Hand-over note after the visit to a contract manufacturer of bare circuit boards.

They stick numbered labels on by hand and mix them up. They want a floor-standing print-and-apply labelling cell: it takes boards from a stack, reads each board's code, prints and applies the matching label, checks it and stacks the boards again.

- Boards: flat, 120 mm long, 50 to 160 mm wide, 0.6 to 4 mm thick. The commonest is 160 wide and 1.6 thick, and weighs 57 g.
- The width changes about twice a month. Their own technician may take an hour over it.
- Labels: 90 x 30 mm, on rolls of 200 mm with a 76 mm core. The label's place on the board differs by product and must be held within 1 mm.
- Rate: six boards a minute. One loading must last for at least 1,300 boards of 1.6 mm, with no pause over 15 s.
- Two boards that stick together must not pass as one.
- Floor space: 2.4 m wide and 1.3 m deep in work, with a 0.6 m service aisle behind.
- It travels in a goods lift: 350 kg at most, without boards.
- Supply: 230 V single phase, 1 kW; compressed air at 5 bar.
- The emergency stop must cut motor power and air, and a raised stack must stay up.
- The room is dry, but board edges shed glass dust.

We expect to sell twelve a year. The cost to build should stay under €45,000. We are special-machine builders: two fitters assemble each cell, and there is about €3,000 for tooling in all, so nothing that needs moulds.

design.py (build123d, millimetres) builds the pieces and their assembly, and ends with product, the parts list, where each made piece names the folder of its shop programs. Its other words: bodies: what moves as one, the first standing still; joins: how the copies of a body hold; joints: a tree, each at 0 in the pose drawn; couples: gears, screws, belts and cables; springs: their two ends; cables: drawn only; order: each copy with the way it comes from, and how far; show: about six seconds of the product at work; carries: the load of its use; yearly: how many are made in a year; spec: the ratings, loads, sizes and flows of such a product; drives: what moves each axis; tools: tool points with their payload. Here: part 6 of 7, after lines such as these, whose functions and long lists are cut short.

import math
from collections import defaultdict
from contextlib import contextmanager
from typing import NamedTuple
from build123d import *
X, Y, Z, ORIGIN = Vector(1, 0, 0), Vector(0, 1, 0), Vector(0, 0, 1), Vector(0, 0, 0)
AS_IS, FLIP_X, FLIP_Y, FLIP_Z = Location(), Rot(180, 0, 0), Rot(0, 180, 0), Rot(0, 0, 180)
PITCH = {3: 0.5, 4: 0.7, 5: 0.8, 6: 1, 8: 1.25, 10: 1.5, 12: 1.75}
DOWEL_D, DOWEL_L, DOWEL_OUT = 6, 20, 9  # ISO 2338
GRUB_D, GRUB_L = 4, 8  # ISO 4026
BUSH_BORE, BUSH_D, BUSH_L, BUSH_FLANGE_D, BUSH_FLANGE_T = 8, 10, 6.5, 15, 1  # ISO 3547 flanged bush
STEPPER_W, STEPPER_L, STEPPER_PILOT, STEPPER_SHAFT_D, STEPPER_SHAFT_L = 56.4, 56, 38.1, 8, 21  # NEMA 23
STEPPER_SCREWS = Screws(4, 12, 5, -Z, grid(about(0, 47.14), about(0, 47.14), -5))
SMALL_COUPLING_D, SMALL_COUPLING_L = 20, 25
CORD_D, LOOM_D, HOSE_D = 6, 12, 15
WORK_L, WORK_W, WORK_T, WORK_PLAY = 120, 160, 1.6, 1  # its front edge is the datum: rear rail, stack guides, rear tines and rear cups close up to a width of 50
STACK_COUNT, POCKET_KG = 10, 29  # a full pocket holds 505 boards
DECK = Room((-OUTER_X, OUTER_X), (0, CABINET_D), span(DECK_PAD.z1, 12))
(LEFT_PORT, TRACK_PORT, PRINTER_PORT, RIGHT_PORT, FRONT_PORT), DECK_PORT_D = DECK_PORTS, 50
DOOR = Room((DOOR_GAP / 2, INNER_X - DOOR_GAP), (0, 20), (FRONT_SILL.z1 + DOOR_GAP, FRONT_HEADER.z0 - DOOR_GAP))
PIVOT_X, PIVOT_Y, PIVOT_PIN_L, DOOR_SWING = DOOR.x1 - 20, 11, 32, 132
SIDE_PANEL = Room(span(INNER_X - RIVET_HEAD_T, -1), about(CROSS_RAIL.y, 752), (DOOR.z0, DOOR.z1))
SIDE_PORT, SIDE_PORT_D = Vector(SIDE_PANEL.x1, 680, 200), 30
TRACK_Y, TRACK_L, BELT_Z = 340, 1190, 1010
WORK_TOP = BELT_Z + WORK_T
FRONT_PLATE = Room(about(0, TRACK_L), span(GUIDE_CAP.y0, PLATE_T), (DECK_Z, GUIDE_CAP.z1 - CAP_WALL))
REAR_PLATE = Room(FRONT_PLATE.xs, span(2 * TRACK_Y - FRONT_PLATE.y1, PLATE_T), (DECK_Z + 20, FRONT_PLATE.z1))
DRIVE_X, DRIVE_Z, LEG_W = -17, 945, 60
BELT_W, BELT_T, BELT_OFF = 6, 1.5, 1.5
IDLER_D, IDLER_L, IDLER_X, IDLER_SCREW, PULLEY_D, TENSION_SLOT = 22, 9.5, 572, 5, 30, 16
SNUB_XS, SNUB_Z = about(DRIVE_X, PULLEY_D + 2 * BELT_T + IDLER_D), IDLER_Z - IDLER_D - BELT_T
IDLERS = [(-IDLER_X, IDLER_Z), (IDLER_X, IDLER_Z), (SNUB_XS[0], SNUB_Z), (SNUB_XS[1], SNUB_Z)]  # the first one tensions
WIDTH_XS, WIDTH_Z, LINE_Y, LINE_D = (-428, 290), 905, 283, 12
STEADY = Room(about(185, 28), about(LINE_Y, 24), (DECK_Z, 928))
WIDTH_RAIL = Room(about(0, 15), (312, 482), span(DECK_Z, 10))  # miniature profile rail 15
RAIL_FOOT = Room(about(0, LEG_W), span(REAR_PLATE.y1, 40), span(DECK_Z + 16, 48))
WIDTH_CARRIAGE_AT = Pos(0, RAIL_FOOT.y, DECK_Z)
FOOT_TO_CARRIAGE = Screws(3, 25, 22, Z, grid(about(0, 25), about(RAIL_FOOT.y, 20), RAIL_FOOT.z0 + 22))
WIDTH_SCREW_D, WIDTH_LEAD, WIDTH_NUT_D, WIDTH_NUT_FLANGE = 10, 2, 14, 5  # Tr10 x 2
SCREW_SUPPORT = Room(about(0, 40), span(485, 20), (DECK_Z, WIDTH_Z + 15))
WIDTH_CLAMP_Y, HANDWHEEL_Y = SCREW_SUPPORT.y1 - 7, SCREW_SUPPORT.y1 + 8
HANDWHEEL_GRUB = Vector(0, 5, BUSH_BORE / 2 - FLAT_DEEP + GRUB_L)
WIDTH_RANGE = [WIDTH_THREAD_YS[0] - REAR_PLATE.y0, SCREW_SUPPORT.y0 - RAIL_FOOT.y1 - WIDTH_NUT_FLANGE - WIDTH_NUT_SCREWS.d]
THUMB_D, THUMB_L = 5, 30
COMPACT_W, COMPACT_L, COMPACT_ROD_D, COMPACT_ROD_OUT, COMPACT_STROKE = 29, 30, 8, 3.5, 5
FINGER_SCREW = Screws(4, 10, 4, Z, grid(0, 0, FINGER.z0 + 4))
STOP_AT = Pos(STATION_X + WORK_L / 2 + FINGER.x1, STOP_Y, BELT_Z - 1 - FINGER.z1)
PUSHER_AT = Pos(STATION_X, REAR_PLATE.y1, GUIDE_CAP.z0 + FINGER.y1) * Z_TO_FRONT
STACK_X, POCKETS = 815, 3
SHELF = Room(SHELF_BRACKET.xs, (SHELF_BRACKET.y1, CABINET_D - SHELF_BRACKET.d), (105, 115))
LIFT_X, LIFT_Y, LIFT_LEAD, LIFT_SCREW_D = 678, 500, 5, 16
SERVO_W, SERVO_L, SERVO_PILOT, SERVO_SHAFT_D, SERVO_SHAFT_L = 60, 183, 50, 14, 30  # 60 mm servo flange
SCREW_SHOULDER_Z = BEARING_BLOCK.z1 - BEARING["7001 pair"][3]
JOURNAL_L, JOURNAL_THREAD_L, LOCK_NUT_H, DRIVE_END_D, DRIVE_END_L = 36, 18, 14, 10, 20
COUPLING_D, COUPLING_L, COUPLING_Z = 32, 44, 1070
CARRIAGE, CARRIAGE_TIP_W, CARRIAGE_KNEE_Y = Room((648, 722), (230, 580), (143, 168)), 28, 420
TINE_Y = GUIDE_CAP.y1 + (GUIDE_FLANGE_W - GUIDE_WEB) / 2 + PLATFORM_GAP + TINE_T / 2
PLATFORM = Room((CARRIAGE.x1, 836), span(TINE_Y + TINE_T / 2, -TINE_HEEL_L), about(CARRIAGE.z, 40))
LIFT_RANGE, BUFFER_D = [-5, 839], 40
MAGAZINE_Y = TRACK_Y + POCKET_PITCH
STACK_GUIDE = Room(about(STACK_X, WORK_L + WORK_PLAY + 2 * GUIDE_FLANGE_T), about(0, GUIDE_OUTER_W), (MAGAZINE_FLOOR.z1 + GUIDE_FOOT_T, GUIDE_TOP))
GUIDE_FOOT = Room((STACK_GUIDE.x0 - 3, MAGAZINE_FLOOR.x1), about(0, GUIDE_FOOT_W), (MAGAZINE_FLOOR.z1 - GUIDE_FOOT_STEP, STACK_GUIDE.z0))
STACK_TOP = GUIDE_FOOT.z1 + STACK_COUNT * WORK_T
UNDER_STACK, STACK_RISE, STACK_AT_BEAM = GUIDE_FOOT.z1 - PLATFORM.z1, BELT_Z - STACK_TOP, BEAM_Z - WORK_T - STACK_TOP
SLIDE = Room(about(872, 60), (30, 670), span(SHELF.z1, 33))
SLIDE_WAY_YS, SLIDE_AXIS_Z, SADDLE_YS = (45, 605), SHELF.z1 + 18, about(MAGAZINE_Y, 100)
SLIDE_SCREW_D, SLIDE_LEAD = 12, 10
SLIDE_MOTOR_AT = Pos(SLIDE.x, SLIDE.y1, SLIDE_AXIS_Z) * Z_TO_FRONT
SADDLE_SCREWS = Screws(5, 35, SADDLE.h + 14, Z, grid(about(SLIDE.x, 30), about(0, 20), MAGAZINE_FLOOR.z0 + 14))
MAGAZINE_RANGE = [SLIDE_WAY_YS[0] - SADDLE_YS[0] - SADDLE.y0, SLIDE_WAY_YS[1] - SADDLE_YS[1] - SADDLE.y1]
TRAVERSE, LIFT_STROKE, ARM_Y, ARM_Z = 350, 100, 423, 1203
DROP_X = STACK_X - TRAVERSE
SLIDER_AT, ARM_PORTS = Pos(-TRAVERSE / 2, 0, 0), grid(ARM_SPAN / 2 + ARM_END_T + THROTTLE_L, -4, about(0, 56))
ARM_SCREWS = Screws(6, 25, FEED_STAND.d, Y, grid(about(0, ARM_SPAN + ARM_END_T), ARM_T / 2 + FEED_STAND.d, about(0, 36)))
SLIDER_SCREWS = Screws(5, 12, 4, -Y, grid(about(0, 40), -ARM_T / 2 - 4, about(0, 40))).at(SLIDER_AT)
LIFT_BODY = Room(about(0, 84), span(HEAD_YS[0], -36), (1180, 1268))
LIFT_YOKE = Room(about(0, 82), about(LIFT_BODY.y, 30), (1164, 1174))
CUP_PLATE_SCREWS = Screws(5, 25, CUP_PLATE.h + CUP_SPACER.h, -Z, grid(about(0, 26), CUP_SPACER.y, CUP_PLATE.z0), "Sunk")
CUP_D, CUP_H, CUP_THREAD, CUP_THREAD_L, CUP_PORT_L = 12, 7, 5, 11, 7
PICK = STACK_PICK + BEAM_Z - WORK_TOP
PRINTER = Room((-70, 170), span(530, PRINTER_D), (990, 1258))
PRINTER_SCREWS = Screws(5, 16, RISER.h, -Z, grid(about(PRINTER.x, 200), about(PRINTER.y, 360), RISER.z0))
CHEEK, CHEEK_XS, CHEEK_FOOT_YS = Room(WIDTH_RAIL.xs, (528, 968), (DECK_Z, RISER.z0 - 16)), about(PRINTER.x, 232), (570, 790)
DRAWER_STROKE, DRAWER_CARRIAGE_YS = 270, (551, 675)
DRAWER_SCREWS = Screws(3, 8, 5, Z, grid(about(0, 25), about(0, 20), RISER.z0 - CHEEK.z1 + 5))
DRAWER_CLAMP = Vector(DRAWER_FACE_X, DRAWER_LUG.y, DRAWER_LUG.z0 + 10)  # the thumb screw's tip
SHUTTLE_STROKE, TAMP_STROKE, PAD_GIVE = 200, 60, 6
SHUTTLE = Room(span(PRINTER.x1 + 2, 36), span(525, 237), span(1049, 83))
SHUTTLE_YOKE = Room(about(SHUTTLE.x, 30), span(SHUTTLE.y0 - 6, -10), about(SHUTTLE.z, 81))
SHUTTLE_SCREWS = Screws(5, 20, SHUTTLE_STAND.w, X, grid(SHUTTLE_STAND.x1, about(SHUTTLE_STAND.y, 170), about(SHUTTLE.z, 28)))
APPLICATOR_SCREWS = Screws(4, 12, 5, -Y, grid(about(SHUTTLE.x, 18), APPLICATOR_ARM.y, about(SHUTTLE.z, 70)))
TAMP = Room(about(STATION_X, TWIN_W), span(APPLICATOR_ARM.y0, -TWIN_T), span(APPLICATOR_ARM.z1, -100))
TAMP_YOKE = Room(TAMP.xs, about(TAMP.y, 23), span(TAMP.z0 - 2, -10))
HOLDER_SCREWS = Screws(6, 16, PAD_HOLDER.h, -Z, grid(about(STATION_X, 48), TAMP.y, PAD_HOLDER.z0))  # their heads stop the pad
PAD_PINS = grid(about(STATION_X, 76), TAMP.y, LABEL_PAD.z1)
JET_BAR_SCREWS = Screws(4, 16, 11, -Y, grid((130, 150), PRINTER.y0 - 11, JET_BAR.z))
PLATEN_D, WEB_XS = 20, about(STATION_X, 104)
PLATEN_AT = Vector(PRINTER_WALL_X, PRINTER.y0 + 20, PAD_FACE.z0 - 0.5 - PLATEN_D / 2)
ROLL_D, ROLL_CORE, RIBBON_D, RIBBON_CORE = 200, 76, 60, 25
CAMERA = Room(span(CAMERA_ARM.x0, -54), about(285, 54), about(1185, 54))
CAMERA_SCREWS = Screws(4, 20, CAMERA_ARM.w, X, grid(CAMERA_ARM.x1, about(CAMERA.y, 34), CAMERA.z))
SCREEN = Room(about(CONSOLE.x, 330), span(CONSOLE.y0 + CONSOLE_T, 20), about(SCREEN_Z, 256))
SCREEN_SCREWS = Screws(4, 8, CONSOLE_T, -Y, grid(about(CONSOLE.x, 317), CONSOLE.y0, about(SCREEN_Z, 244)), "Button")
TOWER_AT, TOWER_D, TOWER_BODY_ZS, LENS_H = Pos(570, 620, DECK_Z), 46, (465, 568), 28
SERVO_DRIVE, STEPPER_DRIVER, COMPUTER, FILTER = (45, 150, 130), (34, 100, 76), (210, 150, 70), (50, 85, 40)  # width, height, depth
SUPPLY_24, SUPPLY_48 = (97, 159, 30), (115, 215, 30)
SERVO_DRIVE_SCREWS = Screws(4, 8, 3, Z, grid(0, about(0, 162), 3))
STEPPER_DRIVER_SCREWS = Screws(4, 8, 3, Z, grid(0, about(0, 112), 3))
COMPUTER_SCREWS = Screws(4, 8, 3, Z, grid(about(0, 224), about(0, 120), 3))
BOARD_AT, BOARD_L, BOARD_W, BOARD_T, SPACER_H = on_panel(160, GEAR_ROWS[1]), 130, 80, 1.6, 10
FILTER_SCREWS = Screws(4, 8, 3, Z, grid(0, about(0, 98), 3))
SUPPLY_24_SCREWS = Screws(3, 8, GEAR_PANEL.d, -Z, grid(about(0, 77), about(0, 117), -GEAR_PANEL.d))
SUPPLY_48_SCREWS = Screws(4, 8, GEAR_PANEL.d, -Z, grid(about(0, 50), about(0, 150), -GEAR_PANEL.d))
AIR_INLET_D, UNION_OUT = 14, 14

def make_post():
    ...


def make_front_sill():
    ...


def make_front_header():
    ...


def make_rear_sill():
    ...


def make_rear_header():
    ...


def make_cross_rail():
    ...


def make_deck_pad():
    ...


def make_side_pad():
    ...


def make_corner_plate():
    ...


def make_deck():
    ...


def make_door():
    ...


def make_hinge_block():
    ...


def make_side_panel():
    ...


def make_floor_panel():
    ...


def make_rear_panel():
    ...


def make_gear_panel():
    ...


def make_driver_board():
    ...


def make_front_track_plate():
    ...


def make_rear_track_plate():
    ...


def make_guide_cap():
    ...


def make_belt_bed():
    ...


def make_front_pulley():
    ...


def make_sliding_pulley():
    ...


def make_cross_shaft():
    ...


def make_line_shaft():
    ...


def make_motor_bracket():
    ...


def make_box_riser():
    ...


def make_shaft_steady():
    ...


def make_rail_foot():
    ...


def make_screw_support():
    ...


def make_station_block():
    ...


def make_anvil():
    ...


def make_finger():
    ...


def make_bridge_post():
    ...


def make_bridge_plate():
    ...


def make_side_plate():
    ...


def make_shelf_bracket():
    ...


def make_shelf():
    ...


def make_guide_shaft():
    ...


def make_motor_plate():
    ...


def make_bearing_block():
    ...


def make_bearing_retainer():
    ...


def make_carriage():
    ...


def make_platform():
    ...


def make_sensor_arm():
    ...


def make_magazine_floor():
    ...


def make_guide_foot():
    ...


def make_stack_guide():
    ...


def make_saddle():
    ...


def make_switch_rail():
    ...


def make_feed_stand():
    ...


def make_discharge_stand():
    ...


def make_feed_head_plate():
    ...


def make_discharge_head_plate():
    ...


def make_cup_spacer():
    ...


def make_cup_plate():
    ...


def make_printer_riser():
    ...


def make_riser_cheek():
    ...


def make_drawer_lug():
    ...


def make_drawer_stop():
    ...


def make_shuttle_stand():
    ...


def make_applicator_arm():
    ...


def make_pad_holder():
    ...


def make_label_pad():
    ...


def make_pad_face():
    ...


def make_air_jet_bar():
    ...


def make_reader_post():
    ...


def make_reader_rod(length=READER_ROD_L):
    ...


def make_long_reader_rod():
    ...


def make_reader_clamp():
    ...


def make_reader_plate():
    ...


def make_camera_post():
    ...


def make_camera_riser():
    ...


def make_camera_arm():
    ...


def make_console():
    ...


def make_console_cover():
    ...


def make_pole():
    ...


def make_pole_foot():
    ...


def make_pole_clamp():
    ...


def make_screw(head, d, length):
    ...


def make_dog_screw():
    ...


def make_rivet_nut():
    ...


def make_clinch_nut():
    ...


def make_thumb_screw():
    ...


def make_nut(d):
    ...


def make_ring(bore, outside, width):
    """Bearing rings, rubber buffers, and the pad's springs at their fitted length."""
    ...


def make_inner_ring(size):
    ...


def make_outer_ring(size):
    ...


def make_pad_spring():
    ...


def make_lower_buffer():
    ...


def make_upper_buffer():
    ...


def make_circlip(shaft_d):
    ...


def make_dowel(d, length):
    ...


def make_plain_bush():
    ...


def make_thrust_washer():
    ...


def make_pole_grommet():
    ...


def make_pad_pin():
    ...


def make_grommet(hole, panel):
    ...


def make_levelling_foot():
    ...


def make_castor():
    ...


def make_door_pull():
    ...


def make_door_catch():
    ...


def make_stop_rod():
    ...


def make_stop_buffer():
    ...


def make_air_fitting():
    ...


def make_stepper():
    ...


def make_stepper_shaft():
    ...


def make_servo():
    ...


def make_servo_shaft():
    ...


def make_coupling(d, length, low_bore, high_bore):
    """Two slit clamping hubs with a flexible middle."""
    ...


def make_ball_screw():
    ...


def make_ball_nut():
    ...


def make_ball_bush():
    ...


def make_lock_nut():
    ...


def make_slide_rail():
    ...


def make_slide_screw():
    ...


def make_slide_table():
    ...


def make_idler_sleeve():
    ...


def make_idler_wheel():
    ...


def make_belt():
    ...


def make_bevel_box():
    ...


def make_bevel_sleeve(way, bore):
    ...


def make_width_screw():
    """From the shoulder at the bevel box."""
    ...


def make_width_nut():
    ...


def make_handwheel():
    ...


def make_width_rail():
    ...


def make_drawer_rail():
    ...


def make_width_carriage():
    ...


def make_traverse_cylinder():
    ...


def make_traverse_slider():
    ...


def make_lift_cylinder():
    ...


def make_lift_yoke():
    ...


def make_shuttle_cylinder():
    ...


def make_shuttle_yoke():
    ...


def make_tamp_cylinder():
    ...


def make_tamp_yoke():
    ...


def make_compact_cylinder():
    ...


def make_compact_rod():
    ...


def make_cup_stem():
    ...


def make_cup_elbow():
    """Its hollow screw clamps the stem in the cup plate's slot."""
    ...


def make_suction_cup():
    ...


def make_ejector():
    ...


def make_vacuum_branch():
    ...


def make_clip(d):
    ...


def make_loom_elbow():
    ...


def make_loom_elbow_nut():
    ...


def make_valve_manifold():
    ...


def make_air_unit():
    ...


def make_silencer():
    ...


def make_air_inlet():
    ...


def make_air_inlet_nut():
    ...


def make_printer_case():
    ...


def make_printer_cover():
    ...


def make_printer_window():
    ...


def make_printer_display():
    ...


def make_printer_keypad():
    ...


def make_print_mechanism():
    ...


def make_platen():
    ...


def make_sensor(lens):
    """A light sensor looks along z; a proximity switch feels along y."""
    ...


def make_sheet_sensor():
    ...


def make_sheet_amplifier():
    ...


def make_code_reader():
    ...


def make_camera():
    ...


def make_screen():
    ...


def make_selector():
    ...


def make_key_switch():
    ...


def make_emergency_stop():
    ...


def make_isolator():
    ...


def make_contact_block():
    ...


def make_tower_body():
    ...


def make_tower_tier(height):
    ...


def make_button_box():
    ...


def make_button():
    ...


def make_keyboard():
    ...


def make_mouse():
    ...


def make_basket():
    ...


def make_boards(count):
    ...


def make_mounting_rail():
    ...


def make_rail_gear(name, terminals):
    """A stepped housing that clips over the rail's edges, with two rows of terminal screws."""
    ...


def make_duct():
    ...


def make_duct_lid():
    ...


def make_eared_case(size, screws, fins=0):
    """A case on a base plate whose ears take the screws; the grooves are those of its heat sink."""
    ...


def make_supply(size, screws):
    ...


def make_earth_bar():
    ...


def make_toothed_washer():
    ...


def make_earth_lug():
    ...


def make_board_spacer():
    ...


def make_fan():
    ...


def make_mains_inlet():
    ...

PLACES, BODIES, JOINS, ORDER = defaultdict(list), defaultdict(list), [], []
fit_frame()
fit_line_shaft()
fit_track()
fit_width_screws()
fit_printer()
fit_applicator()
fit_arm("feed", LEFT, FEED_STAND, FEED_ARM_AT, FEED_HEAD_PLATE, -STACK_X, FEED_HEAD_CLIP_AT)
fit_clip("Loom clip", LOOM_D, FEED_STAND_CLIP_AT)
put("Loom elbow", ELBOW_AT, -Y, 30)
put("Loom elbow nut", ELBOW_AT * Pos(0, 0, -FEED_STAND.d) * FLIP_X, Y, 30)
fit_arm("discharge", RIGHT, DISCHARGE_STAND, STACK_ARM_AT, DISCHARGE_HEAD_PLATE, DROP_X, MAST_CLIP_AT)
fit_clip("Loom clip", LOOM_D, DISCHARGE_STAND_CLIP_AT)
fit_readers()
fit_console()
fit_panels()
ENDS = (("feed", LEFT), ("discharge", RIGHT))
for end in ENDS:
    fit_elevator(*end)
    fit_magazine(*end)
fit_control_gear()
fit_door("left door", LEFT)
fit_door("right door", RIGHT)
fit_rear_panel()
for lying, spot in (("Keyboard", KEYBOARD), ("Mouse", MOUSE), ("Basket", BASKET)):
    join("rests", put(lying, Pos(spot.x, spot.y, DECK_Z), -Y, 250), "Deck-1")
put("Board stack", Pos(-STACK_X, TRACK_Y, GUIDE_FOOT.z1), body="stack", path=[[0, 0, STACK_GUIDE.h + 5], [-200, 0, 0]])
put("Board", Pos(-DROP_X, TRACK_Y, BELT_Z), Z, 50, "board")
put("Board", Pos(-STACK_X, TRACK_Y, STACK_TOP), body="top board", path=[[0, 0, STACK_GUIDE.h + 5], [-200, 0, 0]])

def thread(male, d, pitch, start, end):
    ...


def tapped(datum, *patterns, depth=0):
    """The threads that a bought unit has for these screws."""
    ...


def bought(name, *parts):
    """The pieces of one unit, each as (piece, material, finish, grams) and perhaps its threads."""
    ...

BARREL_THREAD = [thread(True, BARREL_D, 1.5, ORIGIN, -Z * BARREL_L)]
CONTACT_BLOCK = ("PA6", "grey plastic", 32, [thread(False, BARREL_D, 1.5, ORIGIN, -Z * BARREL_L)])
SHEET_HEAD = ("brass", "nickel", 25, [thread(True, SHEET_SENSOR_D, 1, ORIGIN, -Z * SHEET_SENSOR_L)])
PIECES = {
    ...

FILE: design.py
    **bought("ball screw slide 60 wide, 12 x 10, travel 406, two tables, NEMA 23 flange",
             ("Slide rail", "steel", "blackened steel", 2700, tapped(SLIDE.datum, STEPPER_SCREWS.at(SLIDE_MOTOR_AT), depth=8)),
             ("Slide screw", "bearing steel", "blackened steel", 480),
             ("Slide table", "steel", "blackened steel", 700, tapped(SLIDE.datum, *[SADDLE_SCREWS.at(Pos(0, y, 0)) for y in SADDLE_YS]))),
    **bought("flanged belt idler 22 x 6 with shielded ball bearing, bore 5", ("Idler sleeve", "bearing steel", "ground steel", 4), ("Idler wheel", "aluminium", "aluminium", 8)),
    **bought("endless antistatic flat belt 6 x 1.5 x 2430", ("Belt", "polyurethane rubber", "dark green rubber", 27)),
    **bought("bevel gearbox 1:1, 48 mm cube, hollow shafts 12 and 8",
             ("Bevel box", "aluminium", "#7f8aa0 paint", 260), ("Bevel line sleeve", "steel", "ground steel", 20), ("Bevel screw sleeve", "steel", "ground steel", 27)),
    **bought("trapezoidal lead screw Tr10 x 2 with flanged nut, right hand, machined ends",
             ("Left width screw", "steel", "bright steel", 115), ("Left width nut", "bronze", "bronze", 38)),
    **bought("trapezoidal lead screw Tr10 x 2 with flanged nut, left hand, machined ends",
             ("Right width screw", "steel", "bright steel", 115), ("Right width nut", "bronze", "bronze", 38)),
    **bought("star knob 60, brass bush with D bore 8 and M4 cross hole",
             ("Handwheel", "PA6", "black plastic", 50, [thread(False, GRUB_D, PITCH[GRUB_D], HANDWHEEL_GRUB, HANDWHEEL_GRUB - Z * GRUB_L)])),
    **bought("profile rail and carriage miniature 15, standard, 170 long, 4.61 kN", ("Width rail", "bearing steel", "ground steel", 180),
             ("Width carriage", "bearing steel", "ground steel", 60, tapped(WIDTH_CARRIAGE_AT.inverse(), FOOT_TO_CARRIAGE))),
    **bought("profile rail with two carriages, miniature 15, standard, 440 long, 4.61 kN", ("Drawer rail", "bearing steel", "ground steel", 465),
             ("Drawer carriage", "bearing steel", "ground steel", 60, tapped(AS_IS, DRAWER_SCREWS))),
    **bought("guided rodless air cylinder 20 x 350, with shock absorbers, throttles and two reed switches, 157 N at 5 bar",
             ("Traverse cylinder", "stainless steel", "stainless steel", 2000, tapped(AS_IS, ARM_SCREWS)),
             ("Traverse slider", "aluminium", "aluminium", 600, tapped(SLIDER_AT.inverse(), SLIDER_SCREWS))),
    **bought("guided air cylinder 16 x 100, with pilot check valve, throttles and two reed switches, 100 N at 5 bar",
             ("Lift cylinder", "aluminium", "#d3d3de paint", 560), ("Lift yoke", "steel", "stainless steel", 270, tapped(LIFT_YOKE.datum, CUP_PLATE_SCREWS, depth=LIFT_YOKE.h))),
    **bought("guided air cylinder 20 x 200, two 12 mm guide rods in plain bushes, with throttles and two reed switches, 157 N at 5 bar",
             ("Shuttle cylinder", "aluminium", "aluminium", 1200, tapped(SHUTTLE.datum, SHUTTLE_SCREWS)),
             ("Shuttle yoke", "steel", "stainless steel", 810, tapped(SHUTTLE_YOKE.datum, APPLICATOR_SCREWS))),
    **bought("twin-rod air cylinder 20 x 60, with throttles and two reed switches, 314 N at 5 bar",
             ("Tamp cylinder", "aluminium", "aluminium", 320), ("Tamp yoke", "steel", "stainless steel", 140, tapped(TAMP_YOKE.datum, HOLDER_SCREWS, depth=TAMP_YOKE.h))),
    **bought("compact air cylinder 16 x 5, non-rotating rod, with throttles, 100 N at 5 bar",
             ("Compact cylinder", "aluminium", "aluminium", 60), ("Compact rod", "stainless steel", "stainless steel", 12, tapped(AS_IS, FINGER_SCREW))),
    **bought("antistatic vacuum suction cup 12 mm on a sprung stem with 15 mm of give and an M5 port, 4 N",
             ("Cup stem", "brass", "nickel", 13, [thread(False, CUP_THREAD, PITCH[CUP_THREAD], ORIGIN, -Z * CUP_PORT_L)]), ("Suction cup", "nitrile rubber", "black rubber", 0.3)),
    **bought("swivel barb elbow for 4 mm tube, hollow screw M5 x 11",
             ("Cup elbow", "brass", "nickel", 6, [thread(True, CUP_THREAD, PITCH[CUP_THREAD], ORIGIN, -Z * CUP_THREAD_L)])),
    **bought("vacuum ejector with digital vacuum switch, 24 V", ("Ejector", "PBT", "light grey plastic", 85)),
    **bought("five-way push-in branch block, 4 mm tube", ("Vacuum branch", "PBT", "black plastic", 7)),
    **bought("nylon P-clip 6 mm, 10 wide, M4, black", ("Cord clip", "PA6", "black plastic", 0.65)),
    **bought("nylon P-clip 12 mm, 10 wide, M4, black", ("Loom clip", "PA6", "black plastic", 0.95)),
    **bought("nylon P-clip 15 mm, 12 wide, M5, black", ("Hose clip", "PA6", "black plastic", 1.6)),
    **bought("valve manifold with eight 5/2 and four 3/2 solenoid valves, 24 V 1 W, ported exhaust, three sandwich regulators, and an ejector with a vacuum switch for the pad",
             ("Valve manifold", "aluminium", "light grey paint", 1400)),
    **bought("air service unit: lockable valve, filter regulator, pressure switch and 24 V soft-start and dump valve", ("Air unit", "aluminium", "light grey paint", 850)),
    **bought("bulkhead push-in union, 8 mm tube", ("Air inlet", "brass", "nickel", 30, [thread(True, AIR_INLET_D, 1, ORIGIN, -Z * 20)]),
             ("Air inlet nut", "brass", "nickel", 6, [thread(False, AIR_INLET_D, 1, ORIGIN, Z * 5)])),
    **bought("push-in exhaust silencer, 8 mm stem", ("Silencer", "sintered PE", "white plastic", 4)),
    **bought("thermal transfer label printer with stepper motor, peeler and rewinder, 104 mm, 12 dots/mm, 230 V 100 W, lift-off cover, loaded",
             ("Printer case", "aluminium", "#2b2f33 paint", 7500, tapped(PRINTER.datum, PRINTER_SCREWS, JET_BAR_SCREWS)), ("Printer cover", "steel", "#a9aaad paint", 1500),
             ("Print mechanism", "aluminium", "aluminium", 3200), ("Printer window", "PC", "black plastic", 45), ("Printer display", "glass", "#3fae4f plastic", 15),
             ("Printer keypad", "ABS", "#aab2c0 plastic", 15), ("Label roll", "paper", "white", 2200), ("Ribbon roll", "PET", "black plastic", 200),
             ("Platen", "steel", "black rubber", 90)),
    **bought("photoelectric sensor 24 V, laser spot 0.5, background suppression set from 20 to 300 mm, with plug", ("Light sensor", "PBT", "black plastic", 12)),
    **bought("flat inductive proximity switch 24 V, 8 mm on all metals, with plug", ("Proximity switch", "PBT", "black plastic", 12)),
    **bought("ultrasonic double-sheet sensor for circuit boards, receiving head M12 x 1", ("Sheet sensor", *SHEET_HEAD)),
    **bought("ultrasonic double-sheet sensor for circuit boards, sending head M12 x 1", ("Sheet sender", *SHEET_HEAD)),
    **bought("double-sheet sensor amplifier 24 V", ("Sheet amplifier", "ABS", "#8d8a6a plastic", 30)),
    **bought("fixed bar code reader, USB powered", ("Code reader", "zinc", "#5e4148 paint", 115)),
    **bought("vision sensor with lens and light, USB powered", ("Camera", "aluminium", "#d8d8e6 paint", 220, tapped(CAMERA.datum, CAMERA_SCREWS))),
    **bought("open-frame monitor 14.1 inch, 24 V 15 W", ("Screen", "steel and glass", "black plastic", 1600, tapped(SCREEN.datum, SCREEN_SCREWS))),
    **bought("selector switch 22 mm, two contacts, 24 V 3 A", ("Selector", "PA6", "black plastic", 18, BARREL_THREAD), ("Selector contacts", *CONTACT_BLOCK)),
    **bought("key switch 22 mm, spring return, two contacts, 24 V 3 A", ("Key switch", "zinc", "dark grey paint", 45, BARREL_THREAD), ("Key switch contacts", *CONTACT_BLOCK)),
    **bought("emergency stop button 22 mm, twist release, two break contacts, 24 V 3 A",
             ("Emergency stop", "PA6", "#e0352b plastic", 28, BARREL_THREAD), ("Emergency stop contacts", *CONTACT_BLOCK)),
    **bought("signal tower 46 mm with buzzer and pole, 24 V 5 W", ("Tower body", "ABS", "#e3e1c8 plastic", 420), ("Green lens", "PC", "#2fb53a plastic", 25),
             ("Amber lens", "PC", "#d98a1c plastic", 25), ("Red lens", "PC", "#b01c1c plastic", 25), ("Tower cap", "ABS", "#e3e1c8 plastic", 8)),
    **bought("start-stop push button station, 24 V", ("Button box", "ABS", "black plastic", 150), ("Start button", "PA6", "#12805a plastic", 4), ("Stop button", "PA6", "#c8323c plastic", 4)),
    **bought("compact USB keyboard", ("Keyboard", "ABS", "white plastic", 380)),
    **bought("USB mouse", ("Mouse", "ABS", "white plastic", 80)),
    **bought("perforated plastic basket 282 x 186 x 140", ("Basket", "PP", "#7d6a4c plastic", 230)),
    **bought("circuit board to be labelled, 120 x 160", ("Board", "FR4", "dark green plastic", 57)),
    **bought("ten circuit boards to be labelled", ("Board stack", "FR4", "dark green plastic", 570)),
    **bought("top-hat rail EN 60715 35 x 7.5, 740 long", ("Mounting rail", "steel", "zinc steel", 250)),
    **bought("slotted wiring duct 40 x 80 with lid, 740 long", ("Duct", "PVC", "grey plastic", 200), ("Duct lid", "PVC", "grey plastic", 80)),
    **bought("two-pole circuit breaker 230 V C10", ("Breaker", "PA6", "white plastic", 220)),
    **bought("contactor 230 V 12 A, 24 V coil, with mirror contact", ("Contactor", "PA6", "dark grey plastic", 350)),
    **bought("two-channel safety relay 24 V, three safety contacts 6 A, monitored reset", ("Safety relay", "PA6", "yellow plastic", 180)),
    **bought("row of six fuse terminal blocks 24 V, fuses 0.5 to 2 A", ("Fuse row", "PA6", "black plastic", 110)),
    **bought("motion controller 24 V, 40 inputs, 32 outputs, five pulse axes", ("Controller", "ABS", "dark grey plastic", 800)),
    **bought("row of thirty three-level terminal blocks 2.5 mm2, with bridges", ("Terminal row", "PA6", "grey plastic", 300)),
    **bought("servo drive 230 V 400 W, 2.8 A (8.5 A peak), with torque limit, brake output and built-in 40 W braking resistor", ("Servo drive", "aluminium", "black plastic", 900)),
    **bought("stepper driver 48 V 4.2 A", ("Stepper driver", "aluminium", "black paint", 280)),
    **bought("fanless box computer 230 V 40 W", ("Computer", "aluminium", "dark grey paint", 2300)),
    **bought("mains filter 230 V 10 A", ("Mains filter", "steel", "zinc steel", 250)),
    **bought("switch-mode power supply in a vented case with a terminal cover, 230 V to 24 V, 6.5 A", ("Supply 24 V", "aluminium", "aluminium", 480, tapped(AS_IS, SUPPLY_24_SCREWS))),
    **bought("switch-mode power supply in a vented case with a terminal cover, 230 V to 48 V, 7.3 A", ("Supply 48 V", "aluminium", "aluminium", 760, tapped(AS_IS, SUPPLY_48_SCREWS))),
    **bought("earth terminal bar, nine ways", ("Earth bar", "brass", "brass", 60)),
    **bought("toothed lock washer DIN 6797 A 4.3", ("Toothed washer", "spring steel", "zinc steel", 0.2)),
    **bought("crimp ring terminal for M4, 1.5 mm2, tinned", ("Earth lug", "copper", "tin", 1.2)),
    **bought("brass board pillar M3 x 10 with stud",
             ("Board spacer", "brass", "brass", 2, [thread(True, 3, PITCH[3], ORIGIN, -Z * 6), thread(False, 3, PITCH[3], Z * SPACER_H, Z * (SPACER_H - 6))])),
    **bought("axial fan 120 x 120 x 25, 24 V 4 W", ("Fan", "PBT", "black plastic", 170)),
    **bought("IEC appliance inlet C14 with two-pole switch and fuse, 230 V 10 A", ("Mains inlet", "PA6", "black plastic", 35)),
    **bought("two-pole main switch 230 V 20 A for a 22 mm hole, padlockable, with terminal covers",
             ("Isolator", "PA6", "#c8323c plastic", 55, BARREL_THREAD), ("Isolator contacts", *CONTACT_BLOCK)),
}
for held in ("Board", "Board stack", "Basket"):
    PIECES[held]["prop"] = True
for springy in ("Circlip 15", "Circlip 10"):
    PIECES[springy]["flexible"] = True


def joint(name, kind, on, at, axis, travel=None, moves=None, **more):
    return {"name": name, "type": kind, "on": on, "moves": moves or name, "at": list(at), "axis": list(axis), **({"range": travel} if travel else {}), **more}


def drive(name, fixed, moving, rated, peak, speed, **more):
    return {"joint": name, "by": [fixed, moving], "rated": rated, "peak": peak, "speed": speed, **more}


def geared(follows, leader, ratio, *between):
    return {"follows": follows, "drive": leader, "ratio": ratio, "between": between, "unit": True}


def thrust(newton_metres, lead):
    """What a ball screw of 90% efficiency makes of a torque."""
    return round(0.9 * math.tau * newton_metres * 1000 / lead)


JOINTS, DRIVES, COUPLES, TOOLS = [], [], [], []
for k, ((name, side), head_x) in enumerate(zip(ENDS, (-STACK_X, DROP_X)), 1):
    magazine, elevator, traverse, lift = (f"{name} {axis}" for axis in ("magazine", "elevator", "traverse", "lift"))
    JOINTS += [
        joint(magazine, "slide", "frame", (side * SLIDE.x, MAGAZINE_Y, SLIDE_AXIS_Z), Y, MAGAZINE_RANGE),
        joint(magazine + " screw", "hinge", "frame", (side * SLIDE.x, SLIDE_WAY_YS[1], SLIDE_AXIS_Z), Y),
        joint(elevator, "slide", "frame", (side * LIFT_X, LIFT_Y, CARRIAGE.z), Z, LIFT_RANGE),
        joint(elevator + " screw", "hinge", "frame", (side * LIFT_X, LIFT_Y, SCREW_SHOULDER_Z), Z),
        joint(traverse, "slide", "frame", (head_x, ARM_Y, ARM_Z), X, [0, TRAVERSE]),
        joint(lift, "slide", traverse, (head_x, LIFT_BODY.y, LIFT_BODY.z0), -Z, [0, LIFT_STROKE])]
    COUPLES += [geared(magazine + " screw", magazine, -360 / SLIDE_LEAD, f"Slide screw-{k}", f"Slide table-{k}"),
                geared(elevator + " screw", elevator, -360 / LIFT_LEAD, f"Ball screw-{k}", f"Ball nut-{k}")]
    DRIVES += [drive(magazine, f"Stepper-{k + 1}", f"Stepper shaft-{k + 1}", thrust(0.6, SLIDE_LEAD), thrust(1.2, SLIDE_LEAD), 100),
               drive(elevator, f"Servo-{k}", f"Servo shaft-{k}", thrust(1.27, LIFT_LEAD), thrust(3.8, LIFT_LEAD), 150, brake=True),
               drive(traverse, f"Traverse cylinder-{k}", f"Traverse slider-{k}", 157, 157, 400),
               drive(lift, f"Lift cylinder-{k}", f"Lift yoke-{k}", 86, 100, 200)]
    TOOLS.append({"on": f"Cup plate-{k}", "at": [head_x, TRACK_Y, WORK_TOP + PICK], "payload_kg": 0.5})
    TOOLS += [{"on": f"Platform-{2 * k + n}", "at": [side * STACK_X, y, PLATFORM.z1], "payload_kg": POCKET_KG / 2} for n, y in ((-1, TINE_Y), (0, 2 * TRACK_Y - TINE_Y))]
for r, (name, body, y, shaft, pulley, belt) in enumerate((("front", "frame", FRONT_PLATE.y1, "track", "Front pulley-1", "Belt-1"),
                                                          ("rear", "rear rail", REAR_PLATE.y0, "sliding pulley", "Sliding pulley-1", "Belt-2"))):
    for k, (x, z) in enumerate(IDLERS, 1):
        JOINTS.append(joint(f"{name} idler {k}", "hinge", body, (x, y, z), Y))
        COUPLES.append({"follows": f"{name} idler {k}", "drive": shaft, "between": [f"Idler wheel-{r * len(IDLERS) + k}", pulley], "belt": belt, "crossed": z == SNUB_Z})
JOINTS += [
    joint("track", "hinge", "frame", (DRIVE_X, FRONT_PLATE.y1, DRIVE_Z), Y),
    # One turn frees the width screw; turned on, the thumb screw comes right out
    joint("width clamp", "screw", "frame", (WIDTH_XS[0], WIDTH_CLAMP_Y, SCREW_SUPPORT.z1), Z, [0, 360], pitch=PITCH[THUMB_D]),
    joint("track width", "slide", "frame", (WIDTH_XS[0], RAIL_FOOT.y, WIDTH_RAIL.z), Y, WIDTH_RANGE, "rear rail",
          after={"width clamp": 360}, holds_by=["Thumb screw-1", "Left width screw-1"]),
    joint("sliding pulley", "hinge", "rear rail", (DRIVE_X, REAR_PLATE.y1, DRIVE_Z), Y),
    joint("left width screw", "hinge", "frame", (WIDTH_XS[0], LINE_Y, WIDTH_Z), Y),
    joint("line shaft", "hinge", "frame", (STEADY.x, LINE_Y, WIDTH_Z), X),
    joint("right width screw", "hinge", "frame", (WIDTH_XS[1], LINE_Y, WIDTH_Z), Y),
    joint("stop", "slide", "frame", STOP_AT.position, Z, [0, COMPACT_STROKE]),
    joint("pusher", "slide", "rear rail", PUSHER_AT.position, -Y, [0, COMPACT_STROKE]),
    joint("printer", "slide", "frame", (CHEEK_XS[0], DRAWER_CARRIAGE_YS[0], CHEEK.z1 + WIDTH_RAIL.h / 2), Y, [0, DRAWER_STROKE],
          after={"drawer clamp": 360}, holds_by=["Thumb screw-2", "Riser cheek-1"]),
    joint("drawer clamp", "screw", "printer", DRAWER_CLAMP, -X, [0, 360], pitch=PITCH[THUMB_D]),
    joint("label feed", "hinge", "printer", PLATEN_AT, X, moves="platen"),
    joint("shuttle", "slide", "frame", (SHUTTLE.x, SHUTTLE.y0, SHUTTLE.z), -Y, [0, SHUTTLE_STROKE]),
    joint("tamp", "slide", "shuttle", (TAMP.x, TAMP.y, TAMP.z0), -Z, [0, TAMP_STROKE]),
    joint("pad", "slide", "tamp", PAD_PINS[0], Z, [0, PAD_GIVE]),
    joint("left door", "hinge", "frame", (-PIVOT_X, PIVOT_Y, DOOR.z), -Z, [0, DOOR_SWING], holds_by=["Door catch-1", "Door-1"]),
    joint("right door", "hinge", "frame", (PIVOT_X, PIVOT_Y, DOOR.z), Z, [0, DOOR_SWING], holds_by=["Door catch-2", "Door-2"]),
    joint("stack", "slide", "feed magazine", (-STACK_X, TRACK_Y, GUIDE_FOOT.z1), Z, [0, STACK_GUIDE.h + 5], lifts_off=True, comes_out=True),
    joint("board", "slide", "frame", (-DROP_X, TRACK_Y, BELT_Z), X, [0, 2 * STACK_X], loose=True),
    joint("top board", "slide", "stack", (-STACK_X, TRACK_Y, STACK_TOP), X, [0, STACK_X + SHELF.x1 - WORK_L / 2], loose=True, after={"stack": STACK_RISE, "board": 2 * STACK_X}),
]
COUPLES += [geared("left width screw", "track width", -360 / WIDTH_LEAD, "Left width screw-1", "Left width nut-1"),
            geared("line shaft", "left width screw", -1, "Bevel line sleeve-1", "Bevel screw sleeve-1"),
            geared("right width screw", "line shaft", 1, "Bevel screw sleeve-2", "Bevel line sleeve-2"),
            {"follows": "sliding pulley", "drive": "track", "ratio": 1, "between": ["Sliding pulley-1", "Cross shaft-1"]}]
DRIVES += [drive("track", "Stepper-1", "Stepper shaft-1", 0.6, 1.2, 760),
           drive("stop", "Compact cylinder-1", "Compact rod-1", 75, 100, 100),
           drive("pusher", "Compact cylinder-2", "Compact rod-2", 30, 40, 100),  # at 2 bar
           drive("label feed", "Printer case-1", "Platen-1", 0.4, 0.8, 1750),
           drive("shuttle", "Shuttle cylinder-1", "Shuttle yoke-1", 94, 126, 300),  # at 4 bar
           drive("tamp", "Tamp cylinder-1", "Tamp yoke-1", 94, 126, 200)]  # at 2 bar


def conveyed(to_x):
    """The board carried from the feed head's place to there, and the cross shaft's turn for it."""
    return {"board": to_x + DROP_X, "track": round(math.degrees((to_x + DROP_X) / (PULLEY_D / 2 + BELT_T / 2)))}


def placed(piece, shape):
    return [place * shape for place in PLACES[piece]]


if __name__ == "__main__":
    assembly = Compound(children=[
        *placed("Post", make_post()),  # Post
        *placed("Front sill", make_front_sill()),  # Front sill
        *placed("Front header", make_front_header()),  # Front header
        *placed("Cross rail", make_cross_rail()),  # Cross rail
        *placed("Rear sill", make_rear_sill()),  # Rear sill
        *placed("Rear header", make_rear_header()),  # Rear header
        *placed("Deck pad", make_deck_pad()),  # Deck pad
        *placed("Side pad", make_side_pad()),  # Side pad
        *placed("Corner plate", make_corner_plate()),  # Corner plate
        *placed("Castor", make_castor()),  # Castor
        *placed("Levelling foot", make_levelling_foot()),  # Levelling foot
        *placed("Rivet nut", make_rivet_nut()),  # Rivet nut
        *placed("Deck", make_deck()),  # Deck
        *placed("Dowel", make_dowel(DOWEL_D, DOWEL_L)),  # Dowel
        *placed("Deck grommet", make_grommet(DECK_PORT_D, DECK.h)),  # Deck grommet
        *placed("Toothed washer", make_toothed_washer()),  # Toothed washer
        *placed("Earth lug", make_earth_lug()),  # Earth lug
        *placed("Box riser", make_box_riser()),  # Box riser
        *placed("Line shaft", make_line_shaft()),  # Line shaft
        *placed("Shaft steady", make_shaft_steady()),  # Shaft steady
        *placed("Bevel box", make_bevel_box()),  # Bevel box
        *placed("Bevel line sleeve", make_bevel_sleeve(X, LINE_D)),  # Bevel line sleeve
        *placed("Bevel screw sleeve", make_bevel_sleeve(Y, BUSH_BORE)),  # Bevel screw sleeve
        *placed("Front track plate", make_front_track_plate()),  # Front track plate
        *placed("Bearing 608 outer", make_outer_ring("608")),  # Bearing 608 outer
        *placed("Bearing 608 inner", make_inner_ring("608")),  # Bearing 608 inner
        *placed("Belt bed", make_belt_bed()),  # Belt bed
        *placed("Idler sleeve", make_idler_sleeve()),  # Idler sleeve
        *placed("Idler wheel", make_idler_wheel()),  # Idler wheel
        *placed("Guide cap", make_guide_cap()),  # Guide cap
        *placed("Light sensor", make_sensor(lens=True)),  # Light sensor
        *placed("Station block", make_station_block()),  # Station block
        *placed("Anvil", make_anvil()),  # Anvil
        *placed("Compact cylinder", make_compact_cylinder()),  # Compact cylinder
        *placed("Compact rod", make_compact_rod()),  # Compact rod
        *placed("Finger", make_finger()),  # Finger
        *placed("Width rail", make_width_rail()),  # Width rail
        *placed("Width carriage", make_width_carriage()),  # Width carriage
        *placed("Rear track plate", make_rear_track_plate()),  # Rear track plate
        *placed("Bearing 6802 outer", make_outer_ring("6802")),  # Bearing 6802 outer
        *placed("Bearing 6802 inner", make_inner_ring("6802")),  # Bearing 6802 inner
        *placed("Sliding pulley", make_sliding_pulley()),  # Sliding pulley
        *placed("Circlip 15", make_circlip(15)),  # Circlip 15
        *placed("Belt", make_belt()),  # Belt
        *placed("Rail foot", make_rail_foot()),  # Rail foot
        *placed("Cross shaft", make_cross_shaft()),  # Cross shaft
        *placed("Front pulley", make_front_pulley()),  # Front pulley
        *placed("Motor bracket", make_motor_bracket()),  # Motor bracket
        *placed("Small coupling", make_coupling(SMALL_COUPLING_D, SMALL_COUPLING_L, STEPPER_SHAFT_D, STEPPER_SHAFT_D)),  # Small coupling
        *placed("Stepper", make_stepper()),  # Stepper
        *placed("Stepper shaft", make_stepper_shaft()),  # Stepper shaft
        *placed("Left width screw", make_width_screw()),  # Left width screw

        *placed("Left width nut", make_width_nut()),  # Left width nut
        *placed("Screw support", make_screw_support()),  # Screw support
        *placed("Plain bush", make_plain_bush()),  # Plain bush
        *placed("Right width screw", make_width_screw()),  # Right width screw
        *placed("Right width nut", make_width_nut()),  # Right width nut
        *placed("Handwheel", make_handwheel()),  # Handwheel
        *placed("Thumb screw", make_thumb_screw()),  # Thumb screw
        *placed("Riser cheek", make_riser_cheek()),  # Riser cheek
        *placed("Drawer rail", make_drawer_rail()),  # Drawer rail
        *placed("Drawer carriage", make_width_carriage()),  # Drawer carriage
        *placed("Drawer stop", make_drawer_stop()),  # Drawer stop
        *placed("Drawer lug", make_drawer_lug()),  # Drawer lug
        *placed("Printer riser", make_printer_riser()),  # Printer riser
        *placed("Shuttle stand", make_shuttle_stand()),  # Shuttle stand
        *placed("Shuttle cylinder", make_shuttle_cylinder()),  # Shuttle cylinder
        *placed("Shuttle yoke", make_shuttle_yoke()),  # Shuttle yoke
        *placed("Printer case", make_printer_case()),  # Printer case
        *placed("Printer cover", make_printer_cover()),  # Printer cover
        *placed("Print mechanism", make_print_mechanism()),  # Print mechanism
        *placed("Printer window", make_printer_window()),  # Printer window
        *placed("Printer display", make_printer_display()),  # Printer display
        *placed("Printer keypad", make_printer_keypad()),  # Printer keypad
        *placed("Label roll", make_ring(ROLL_CORE, ROLL_D, WEB_XS[1] - WEB_XS[0])),  # Label roll
        *placed("Ribbon roll", make_ring(RIBBON_CORE, RIBBON_D, WEB_XS[1] - WEB_XS[0])),  # Ribbon roll
        *placed("Platen", make_platen()),  # Platen
        *placed("Air jet bar", make_air_jet_bar()),  # Air jet bar
        *placed("Air fitting", make_air_fitting()),  # Air fitting
        *placed("Cord clip", make_clip(CORD_D)),  # Cord clip
        *placed("Applicator arm", make_applicator_arm()),  # Applicator arm
        *placed("Stop rod", make_stop_rod()),  # Stop rod
        *placed("Stop buffer", make_stop_buffer()),  # Stop buffer
        *placed("Tamp cylinder", make_tamp_cylinder()),  # Tamp cylinder
        *placed("Tamp yoke", make_tamp_yoke()),  # Tamp yoke
        *placed("Pad holder", make_pad_holder()),  # Pad holder
        *placed("Pad pin", make_pad_pin()),  # Pad pin
        *placed("Pad spring", make_pad_spring()),  # Pad spring
        *placed("Label pad", make_label_pad()),  # Label pad
        *placed("Pad face", make_pad_face()),  # Pad face
        *placed("Feed stand", make_feed_stand()),  # Feed stand
        *placed("Traverse cylinder", make_traverse_cylinder()),  # Traverse cylinder
        *placed("Traverse slider", make_traverse_slider()),  # Traverse slider
        *placed("Feed head plate", make_feed_head_plate()),  # Feed head plate
        *placed("Lift cylinder", make_lift_cylinder()),  # Lift cylinder
        *placed("Lift yoke", make_lift_yoke()),  # Lift yoke
        *placed("Ejector", make_ejector()),  # Ejector
        *placed("Loom clip", make_clip(LOOM_D)),  # Loom clip
        *placed("Loom elbow", make_loom_elbow()),  # Loom elbow
        *placed("Loom elbow nut", make_loom_elbow_nut()),  # Loom elbow nut
        *placed("Cup plate", make_cup_plate()),  # Cup plate
        *placed("Cup stem", make_cup_stem()),  # Cup stem
        *placed("Suction cup", make_suction_cup()),  # Suction cup
        *placed("Cup elbow", make_cup_elbow()),  # Cup elbow
        *placed("Vacuum branch", make_vacuum_branch()),  # Vacuum branch
        *placed("Cup spacer", make_cup_spacer()),  # Cup spacer
        *placed("Discharge stand", make_discharge_stand()),  # Discharge stand
        *placed("Discharge head plate", make_discharge_head_plate()),  # Discharge head plate
        *placed("Reader post", make_reader_post()),  # Reader post
        *placed("Reader clamp", make_reader_clamp()),  # Reader clamp
        *placed("Reader rod", make_reader_rod()),  # Reader rod
        *placed("Long reader rod", make_long_reader_rod()),  # Long reader rod
        *placed("Reader plate", make_reader_plate()),  # Reader plate
        *placed("Code reader", make_code_reader()),  # Code reader
        *placed("Camera post", make_camera_post()),  # Camera post
        *placed("Camera riser", make_camera_riser()),  # Camera riser
        *placed("Camera arm", make_camera_arm()),  # Camera arm
        *placed("Camera", make_camera()),  # Camera
        *placed("Hose clip", make_clip(HOSE_D)),  # Hose clip
        *placed("Bridge post", make_bridge_post()),  # Bridge post
        *placed("Sheet amplifier", make_sheet_amplifier()),  # Sheet amplifier
        *placed("Bridge plate", make_bridge_plate()),  # Bridge plate
        *placed("Sheet sensor", make_sheet_sensor()),  # Sheet sensor
        *placed("Sheet sender", make_sheet_sensor()),  # Sheet sender
        *placed("Pole foot", make_pole_foot()),  # Pole foot
        *placed("Console", make_console()),  # Console
        *placed("Pole clamp", make_pole_clamp()),  # Pole clamp
        *placed("Screen", make_screen()),  # Screen
        *placed("Selector", make_selector()),  # Selector
        *placed("Selector contacts", make_contact_block()),  # Selector contacts
        *placed("Key switch", make_key_switch()),  # Key switch
        *placed("Key switch contacts", make_contact_block()),  # Key switch contacts
        *placed("Emergency stop", make_emergency_stop()),  # Emergency stop
        *placed("Emergency stop contacts", make_contact_block()),  # Emergency stop contacts
        *placed("Pole", make_pole()),  # Pole
        *placed("Pole grommet", make_pole_grommet()),  # Pole grommet
        *placed("Console cover", make_console_cover()),  # Console cover
        *placed("Clinch nut", make_clinch_nut()),  # Clinch nut
        *placed("Dog screw", make_dog_screw()),  # Dog screw
        *placed("Tower body", make_tower_body()),  # Tower body
        *placed("Green lens", make_tower_tier(LENS_H)),  # Green lens
        *placed("Amber lens", make_tower_tier(LENS_H)),  # Amber lens
        *placed("Red lens", make_tower_tier(LENS_H)),  # Red lens
        *placed("Tower cap", make_tower_tier(LENS_H / 2)),  # Tower cap
        *placed("Button box", make_button_box()),  # Button box
        *placed("Start button", make_button()),  # Start button
        *placed("Stop button", make_button()),  # Stop button
        *placed("Floor panel", make_floor_panel()),  # Floor panel
        *placed("Side panel", make_side_panel()),  # Side panel
        *placed("Side grommet", make_grommet(SIDE_PORT_D, SIDE_PANEL.w)),  # Side grommet
        *placed("Side plate", make_side_plate()),  # Side plate
        *placed("Shelf", make_shelf()),  # Shelf
        *placed("Shelf bracket", make_shelf_bracket()),  # Shelf bracket
        *placed("Proximity switch", make_sensor(lens=False)),  # Proximity switch
        *placed("Guide shaft", make_guide_shaft()),  # Guide shaft
        *placed("Lower buffer", make_lower_buffer()),  # Lower buffer
        *placed("Carriage", make_carriage()),  # Carriage
        *placed("Ball bush", make_ball_bush()),  # Ball bush
        *placed("Ball screw", make_ball_screw()),  # Ball screw
        *placed("Ball nut", make_ball_nut()),  # Ball nut
        *placed("Platform", make_platform()),  # Platform
        *placed("Bearing 6000 outer", make_outer_ring("6000")),  # Bearing 6000 outer
        *placed("Bearing 6000 inner", make_inner_ring("6000")),  # Bearing 6000 inner
        *placed("Circlip 10", make_circlip(10)),  # Circlip 10
        *placed("Upper buffer", make_upper_buffer()),  # Upper buffer
        *placed("Bearing block", make_bearing_block()),  # Bearing block
        *placed("Bearing 7001 pair outer", make_outer_ring("7001 pair")),  # Bearing 7001 pair outer
        *placed("Bearing 7001 pair inner", make_inner_ring("7001 pair")),  # Bearing 7001 pair inner
        *placed("Bearing retainer", make_bearing_retainer()),  # Bearing retainer
        *placed("Lock nut", make_lock_nut()),  # Lock nut
        *placed("Coupling", make_coupling(COUPLING_D, COUPLING_L, DRIVE_END_D, SERVO_SHAFT_D)),  # Coupling
        *placed("Motor plate", make_motor_plate()),  # Motor plate
        *placed("Servo", make_servo()),  # Servo
        *placed("Servo shaft", make_servo_shaft()),  # Servo shaft
        *placed("Sensor arm", make_sensor_arm()),  # Sensor arm
        *placed("Switch rail", make_switch_rail()),  # Switch rail
        *placed("Slide rail", make_slide_rail()),  # Slide rail
        *placed("Slide screw", make_slide_screw()),  # Slide screw
        *placed("Slide table", make_slide_table()),  # Slide table
        *placed("Saddle", make_saddle()),  # Saddle
        *placed("Magazine floor", make_magazine_floor()),  # Magazine floor
        *placed("Guide foot", make_guide_foot()),  # Guide foot
        *placed("Stack guide", make_stack_guide()),  # Stack guide
        *placed("Gear panel", make_gear_panel()),  # Gear panel
        *placed("Mounting rail", make_mounting_rail()),  # Mounting rail
        *placed("Duct", make_duct()),  # Duct
        *placed("Servo drive", make_eared_case(SERVO_DRIVE, SERVO_DRIVE_SCREWS, 10)),  # Servo drive
        *placed("Stepper driver", make_eared_case(STEPPER_DRIVER, STEPPER_DRIVER_SCREWS, 6)),  # Stepper driver
        *placed("Computer", make_eared_case(COMPUTER, COMPUTER_SCREWS, 6)),  # Computer
        *placed("Mains filter", make_eared_case(FILTER, FILTER_SCREWS)),  # Mains filter
        *placed("Valve manifold", make_valve_manifold()),  # Valve manifold
        *placed("Air unit", make_air_unit()),  # Air unit
        *placed("Earth bar", make_earth_bar()),  # Earth bar
        *placed("Supply 24 V", make_supply(SUPPLY_24, SUPPLY_24_SCREWS)),  # Supply 24 V
        *placed("Supply 48 V", make_supply(SUPPLY_48, SUPPLY_48_SCREWS)),  # Supply 48 V
        *placed("Breaker", make_rail_gear("Breaker", 2)),  # Breaker
        *placed("Contactor", make_rail_gear("Contactor", 4)),  # Contactor
        *placed("Safety relay", make_rail_gear("Safety relay", 3)),  # Safety relay
        *placed("Controller", make_rail_gear("Controller", 20)),  # Controller
        *placed("Fuse row", make_rail_gear("Fuse row", 6)),  # Fuse row
        *placed("Terminal row", make_rail_gear("Terminal row", 30)),  # Terminal row
        *placed("Board spacer", make_board_spacer()),  # Board spacer
        *placed("Driver board", make_driver_board()),  # Driver board
        *placed("Duct lid", make_duct_lid()),  # Duct lid
        *placed("Thrust washer", make_thrust_washer()),  # Thrust washer
        *placed("Door catch", make_door_catch()),  # Door catch
        *placed("Door", make_door()),  # Door
        *placed("Hinge block", make_hinge_block()),  # Hinge block
        *placed("Door pull", make_door_pull()),  # Door pull
        *placed("Pivot pin", make_dowel(BUSH_BORE, PIVOT_PIN_L)),  # Pivot pin
        *placed("Rear panel", make_rear_panel()),  # Rear panel
        *placed("Fan", make_fan()),  # Fan
        *placed("Mains inlet", make_mains_inlet()),  # Mains inlet
        *placed("Air inlet", make_air_inlet()),  # Air inlet
        *placed("Air inlet nut", make_air_inlet_nut()),  # Air inlet nut
        *placed("Silencer", make_silencer()),  # Silencer
        *placed("Isolator", make_isolator()),  # Isolator
        *placed("Isolator contacts", make_contact_block()),  # Isolator contacts
        *placed("Keyboard", make_keyboard()),  # Keyboard
        *placed("Mouse", make_mouse()),  # Mouse
        *placed("Basket", make_basket()),  # Basket
        *placed("Board stack", make_boards(STACK_COUNT)),  # Board stack
        *placed("Board", make_boards(1)),  # Board
        *placed("Button screw M4x8", make_screw("Button", 4, 8)),  # Button screw M4x8
        *placed("Button screw M4x10", make_screw("Button", 4, 10)),  # Button screw M4x10
        *placed("Button screw M4x12", make_screw("Button", 4, 12)),  # Button screw M4x12
        *placed("Button screw M4x16", make_screw("Button", 4, 16)),  # Button screw M4x16
        *placed("Button screw M5x10", make_screw("Button", 5, 10)),  # Button screw M5x10
        *placed("Button screw M5x25", make_screw("Button", 5, 25)),  # Button screw M5x25
        *placed("Cap screw M3x6", make_screw("Cap", 3, 6)),  # Cap screw M3x6
        *placed("Cap screw M3x8", make_screw("Cap", 3, 8)),  # Cap screw M3x8
        *placed("Cap screw M3x12", make_screw("Cap", 3, 12)),  # Cap screw M3x12
        *placed("Cap screw M3x16", make_screw("Cap", 3, 16)),  # Cap screw M3x16
        *placed("Cap screw M3x20", make_screw("Cap", 3, 20)),  # Cap screw M3x20
        *placed("Cap screw M3x25", make_screw("Cap", 3, 25)),  # Cap screw M3x25
        *placed("Cap screw M3x30", make_screw("Cap", 3, 30)),  # Cap screw M3x30
        *placed("Cap screw M3x35", make_screw("Cap", 3, 35)),  # Cap screw M3x35
        *placed("Cap screw M4x8", make_screw("Cap", 4, 8)),  # Cap screw M4x8
        *placed("Cap screw M4x10", make_screw("Cap", 4, 10)),  # Cap screw M4x10
        *placed("Cap screw M4x12", make_screw("Cap", 4, 12)),  # Cap screw M4x12
        *placed("Cap screw M4x16", make_screw("Cap", 4, 16)),  # Cap screw M4x16
        *placed("Cap screw M4x20", make_screw("Cap", 4, 20)),  # Cap screw M4x20
        *placed("Cap screw M4x25", make_screw("Cap", 4, 25)),  # Cap screw M4x25
        *placed("Cap screw M4x30", make_screw("Cap", 4, 30)),  # Cap screw M4x30
        *placed("Cap screw M4x35", make_screw("Cap", 4, 35)),  # Cap screw M4x35
        *placed("Cap screw M5x12", make_screw("Cap", 5, 12)),  # Cap screw M5x12
        *placed("Cap screw M5x16", make_screw("Cap", 5, 16)),  # Cap screw M5x16
        *placed("Cap screw M5x20", make_screw("Cap", 5, 20)),  # Cap screw M5x20
        *placed("Cap screw M5x25", make_screw("Cap", 5, 25)),  # Cap screw M5x25
        *placed("Cap screw M5x30", make_screw("Cap", 5, 30)),  # Cap screw M5x30
        *placed("Cap screw M5x35", make_screw("Cap", 5, 35)),  # Cap screw M5x35
        *placed("Cap screw M5x40", make_screw("Cap", 5, 40)),  # Cap screw M5x40
        *placed("Hexagon screw M5x45", make_screw("Hexagon", 5, 45)),  # Hexagon screw M5x45
        *placed("Cap screw M5x80", make_screw("Cap", 5, 80)),  # Cap screw M5x80
        *placed("Cap screw M6x12", make_screw("Cap", 6, 12)),  # Cap screw M6x12
        *placed("Cap screw M6x16", make_screw("Cap", 6, 16)),  # Cap screw M6x16
        *placed("Cap screw M6x20", make_screw("Cap", 6, 20)),  # Cap screw M6x20
        *placed("Cap screw M6x25", make_screw("Cap", 6, 25)),  # Cap screw M6x25
        *placed("Cap screw M6x30", make_screw("Cap", 6, 30)),  # Cap screw M6x30
        *placed("Cap screw M8x12", make_screw("Cap", 8, 12)),  # Cap screw M8x12
        *placed("Cap screw M8x20", make_screw("Cap", 8, 20)),  # Cap screw M8x20
        *placed("Cap screw M8x25", make_screw("Cap", 8, 25)),  # Cap screw M8x25
        *placed("Nut M3", make_nut(3)),  # Nut M3
        *placed("Nut M4", make_nut(4)),  # Nut M4
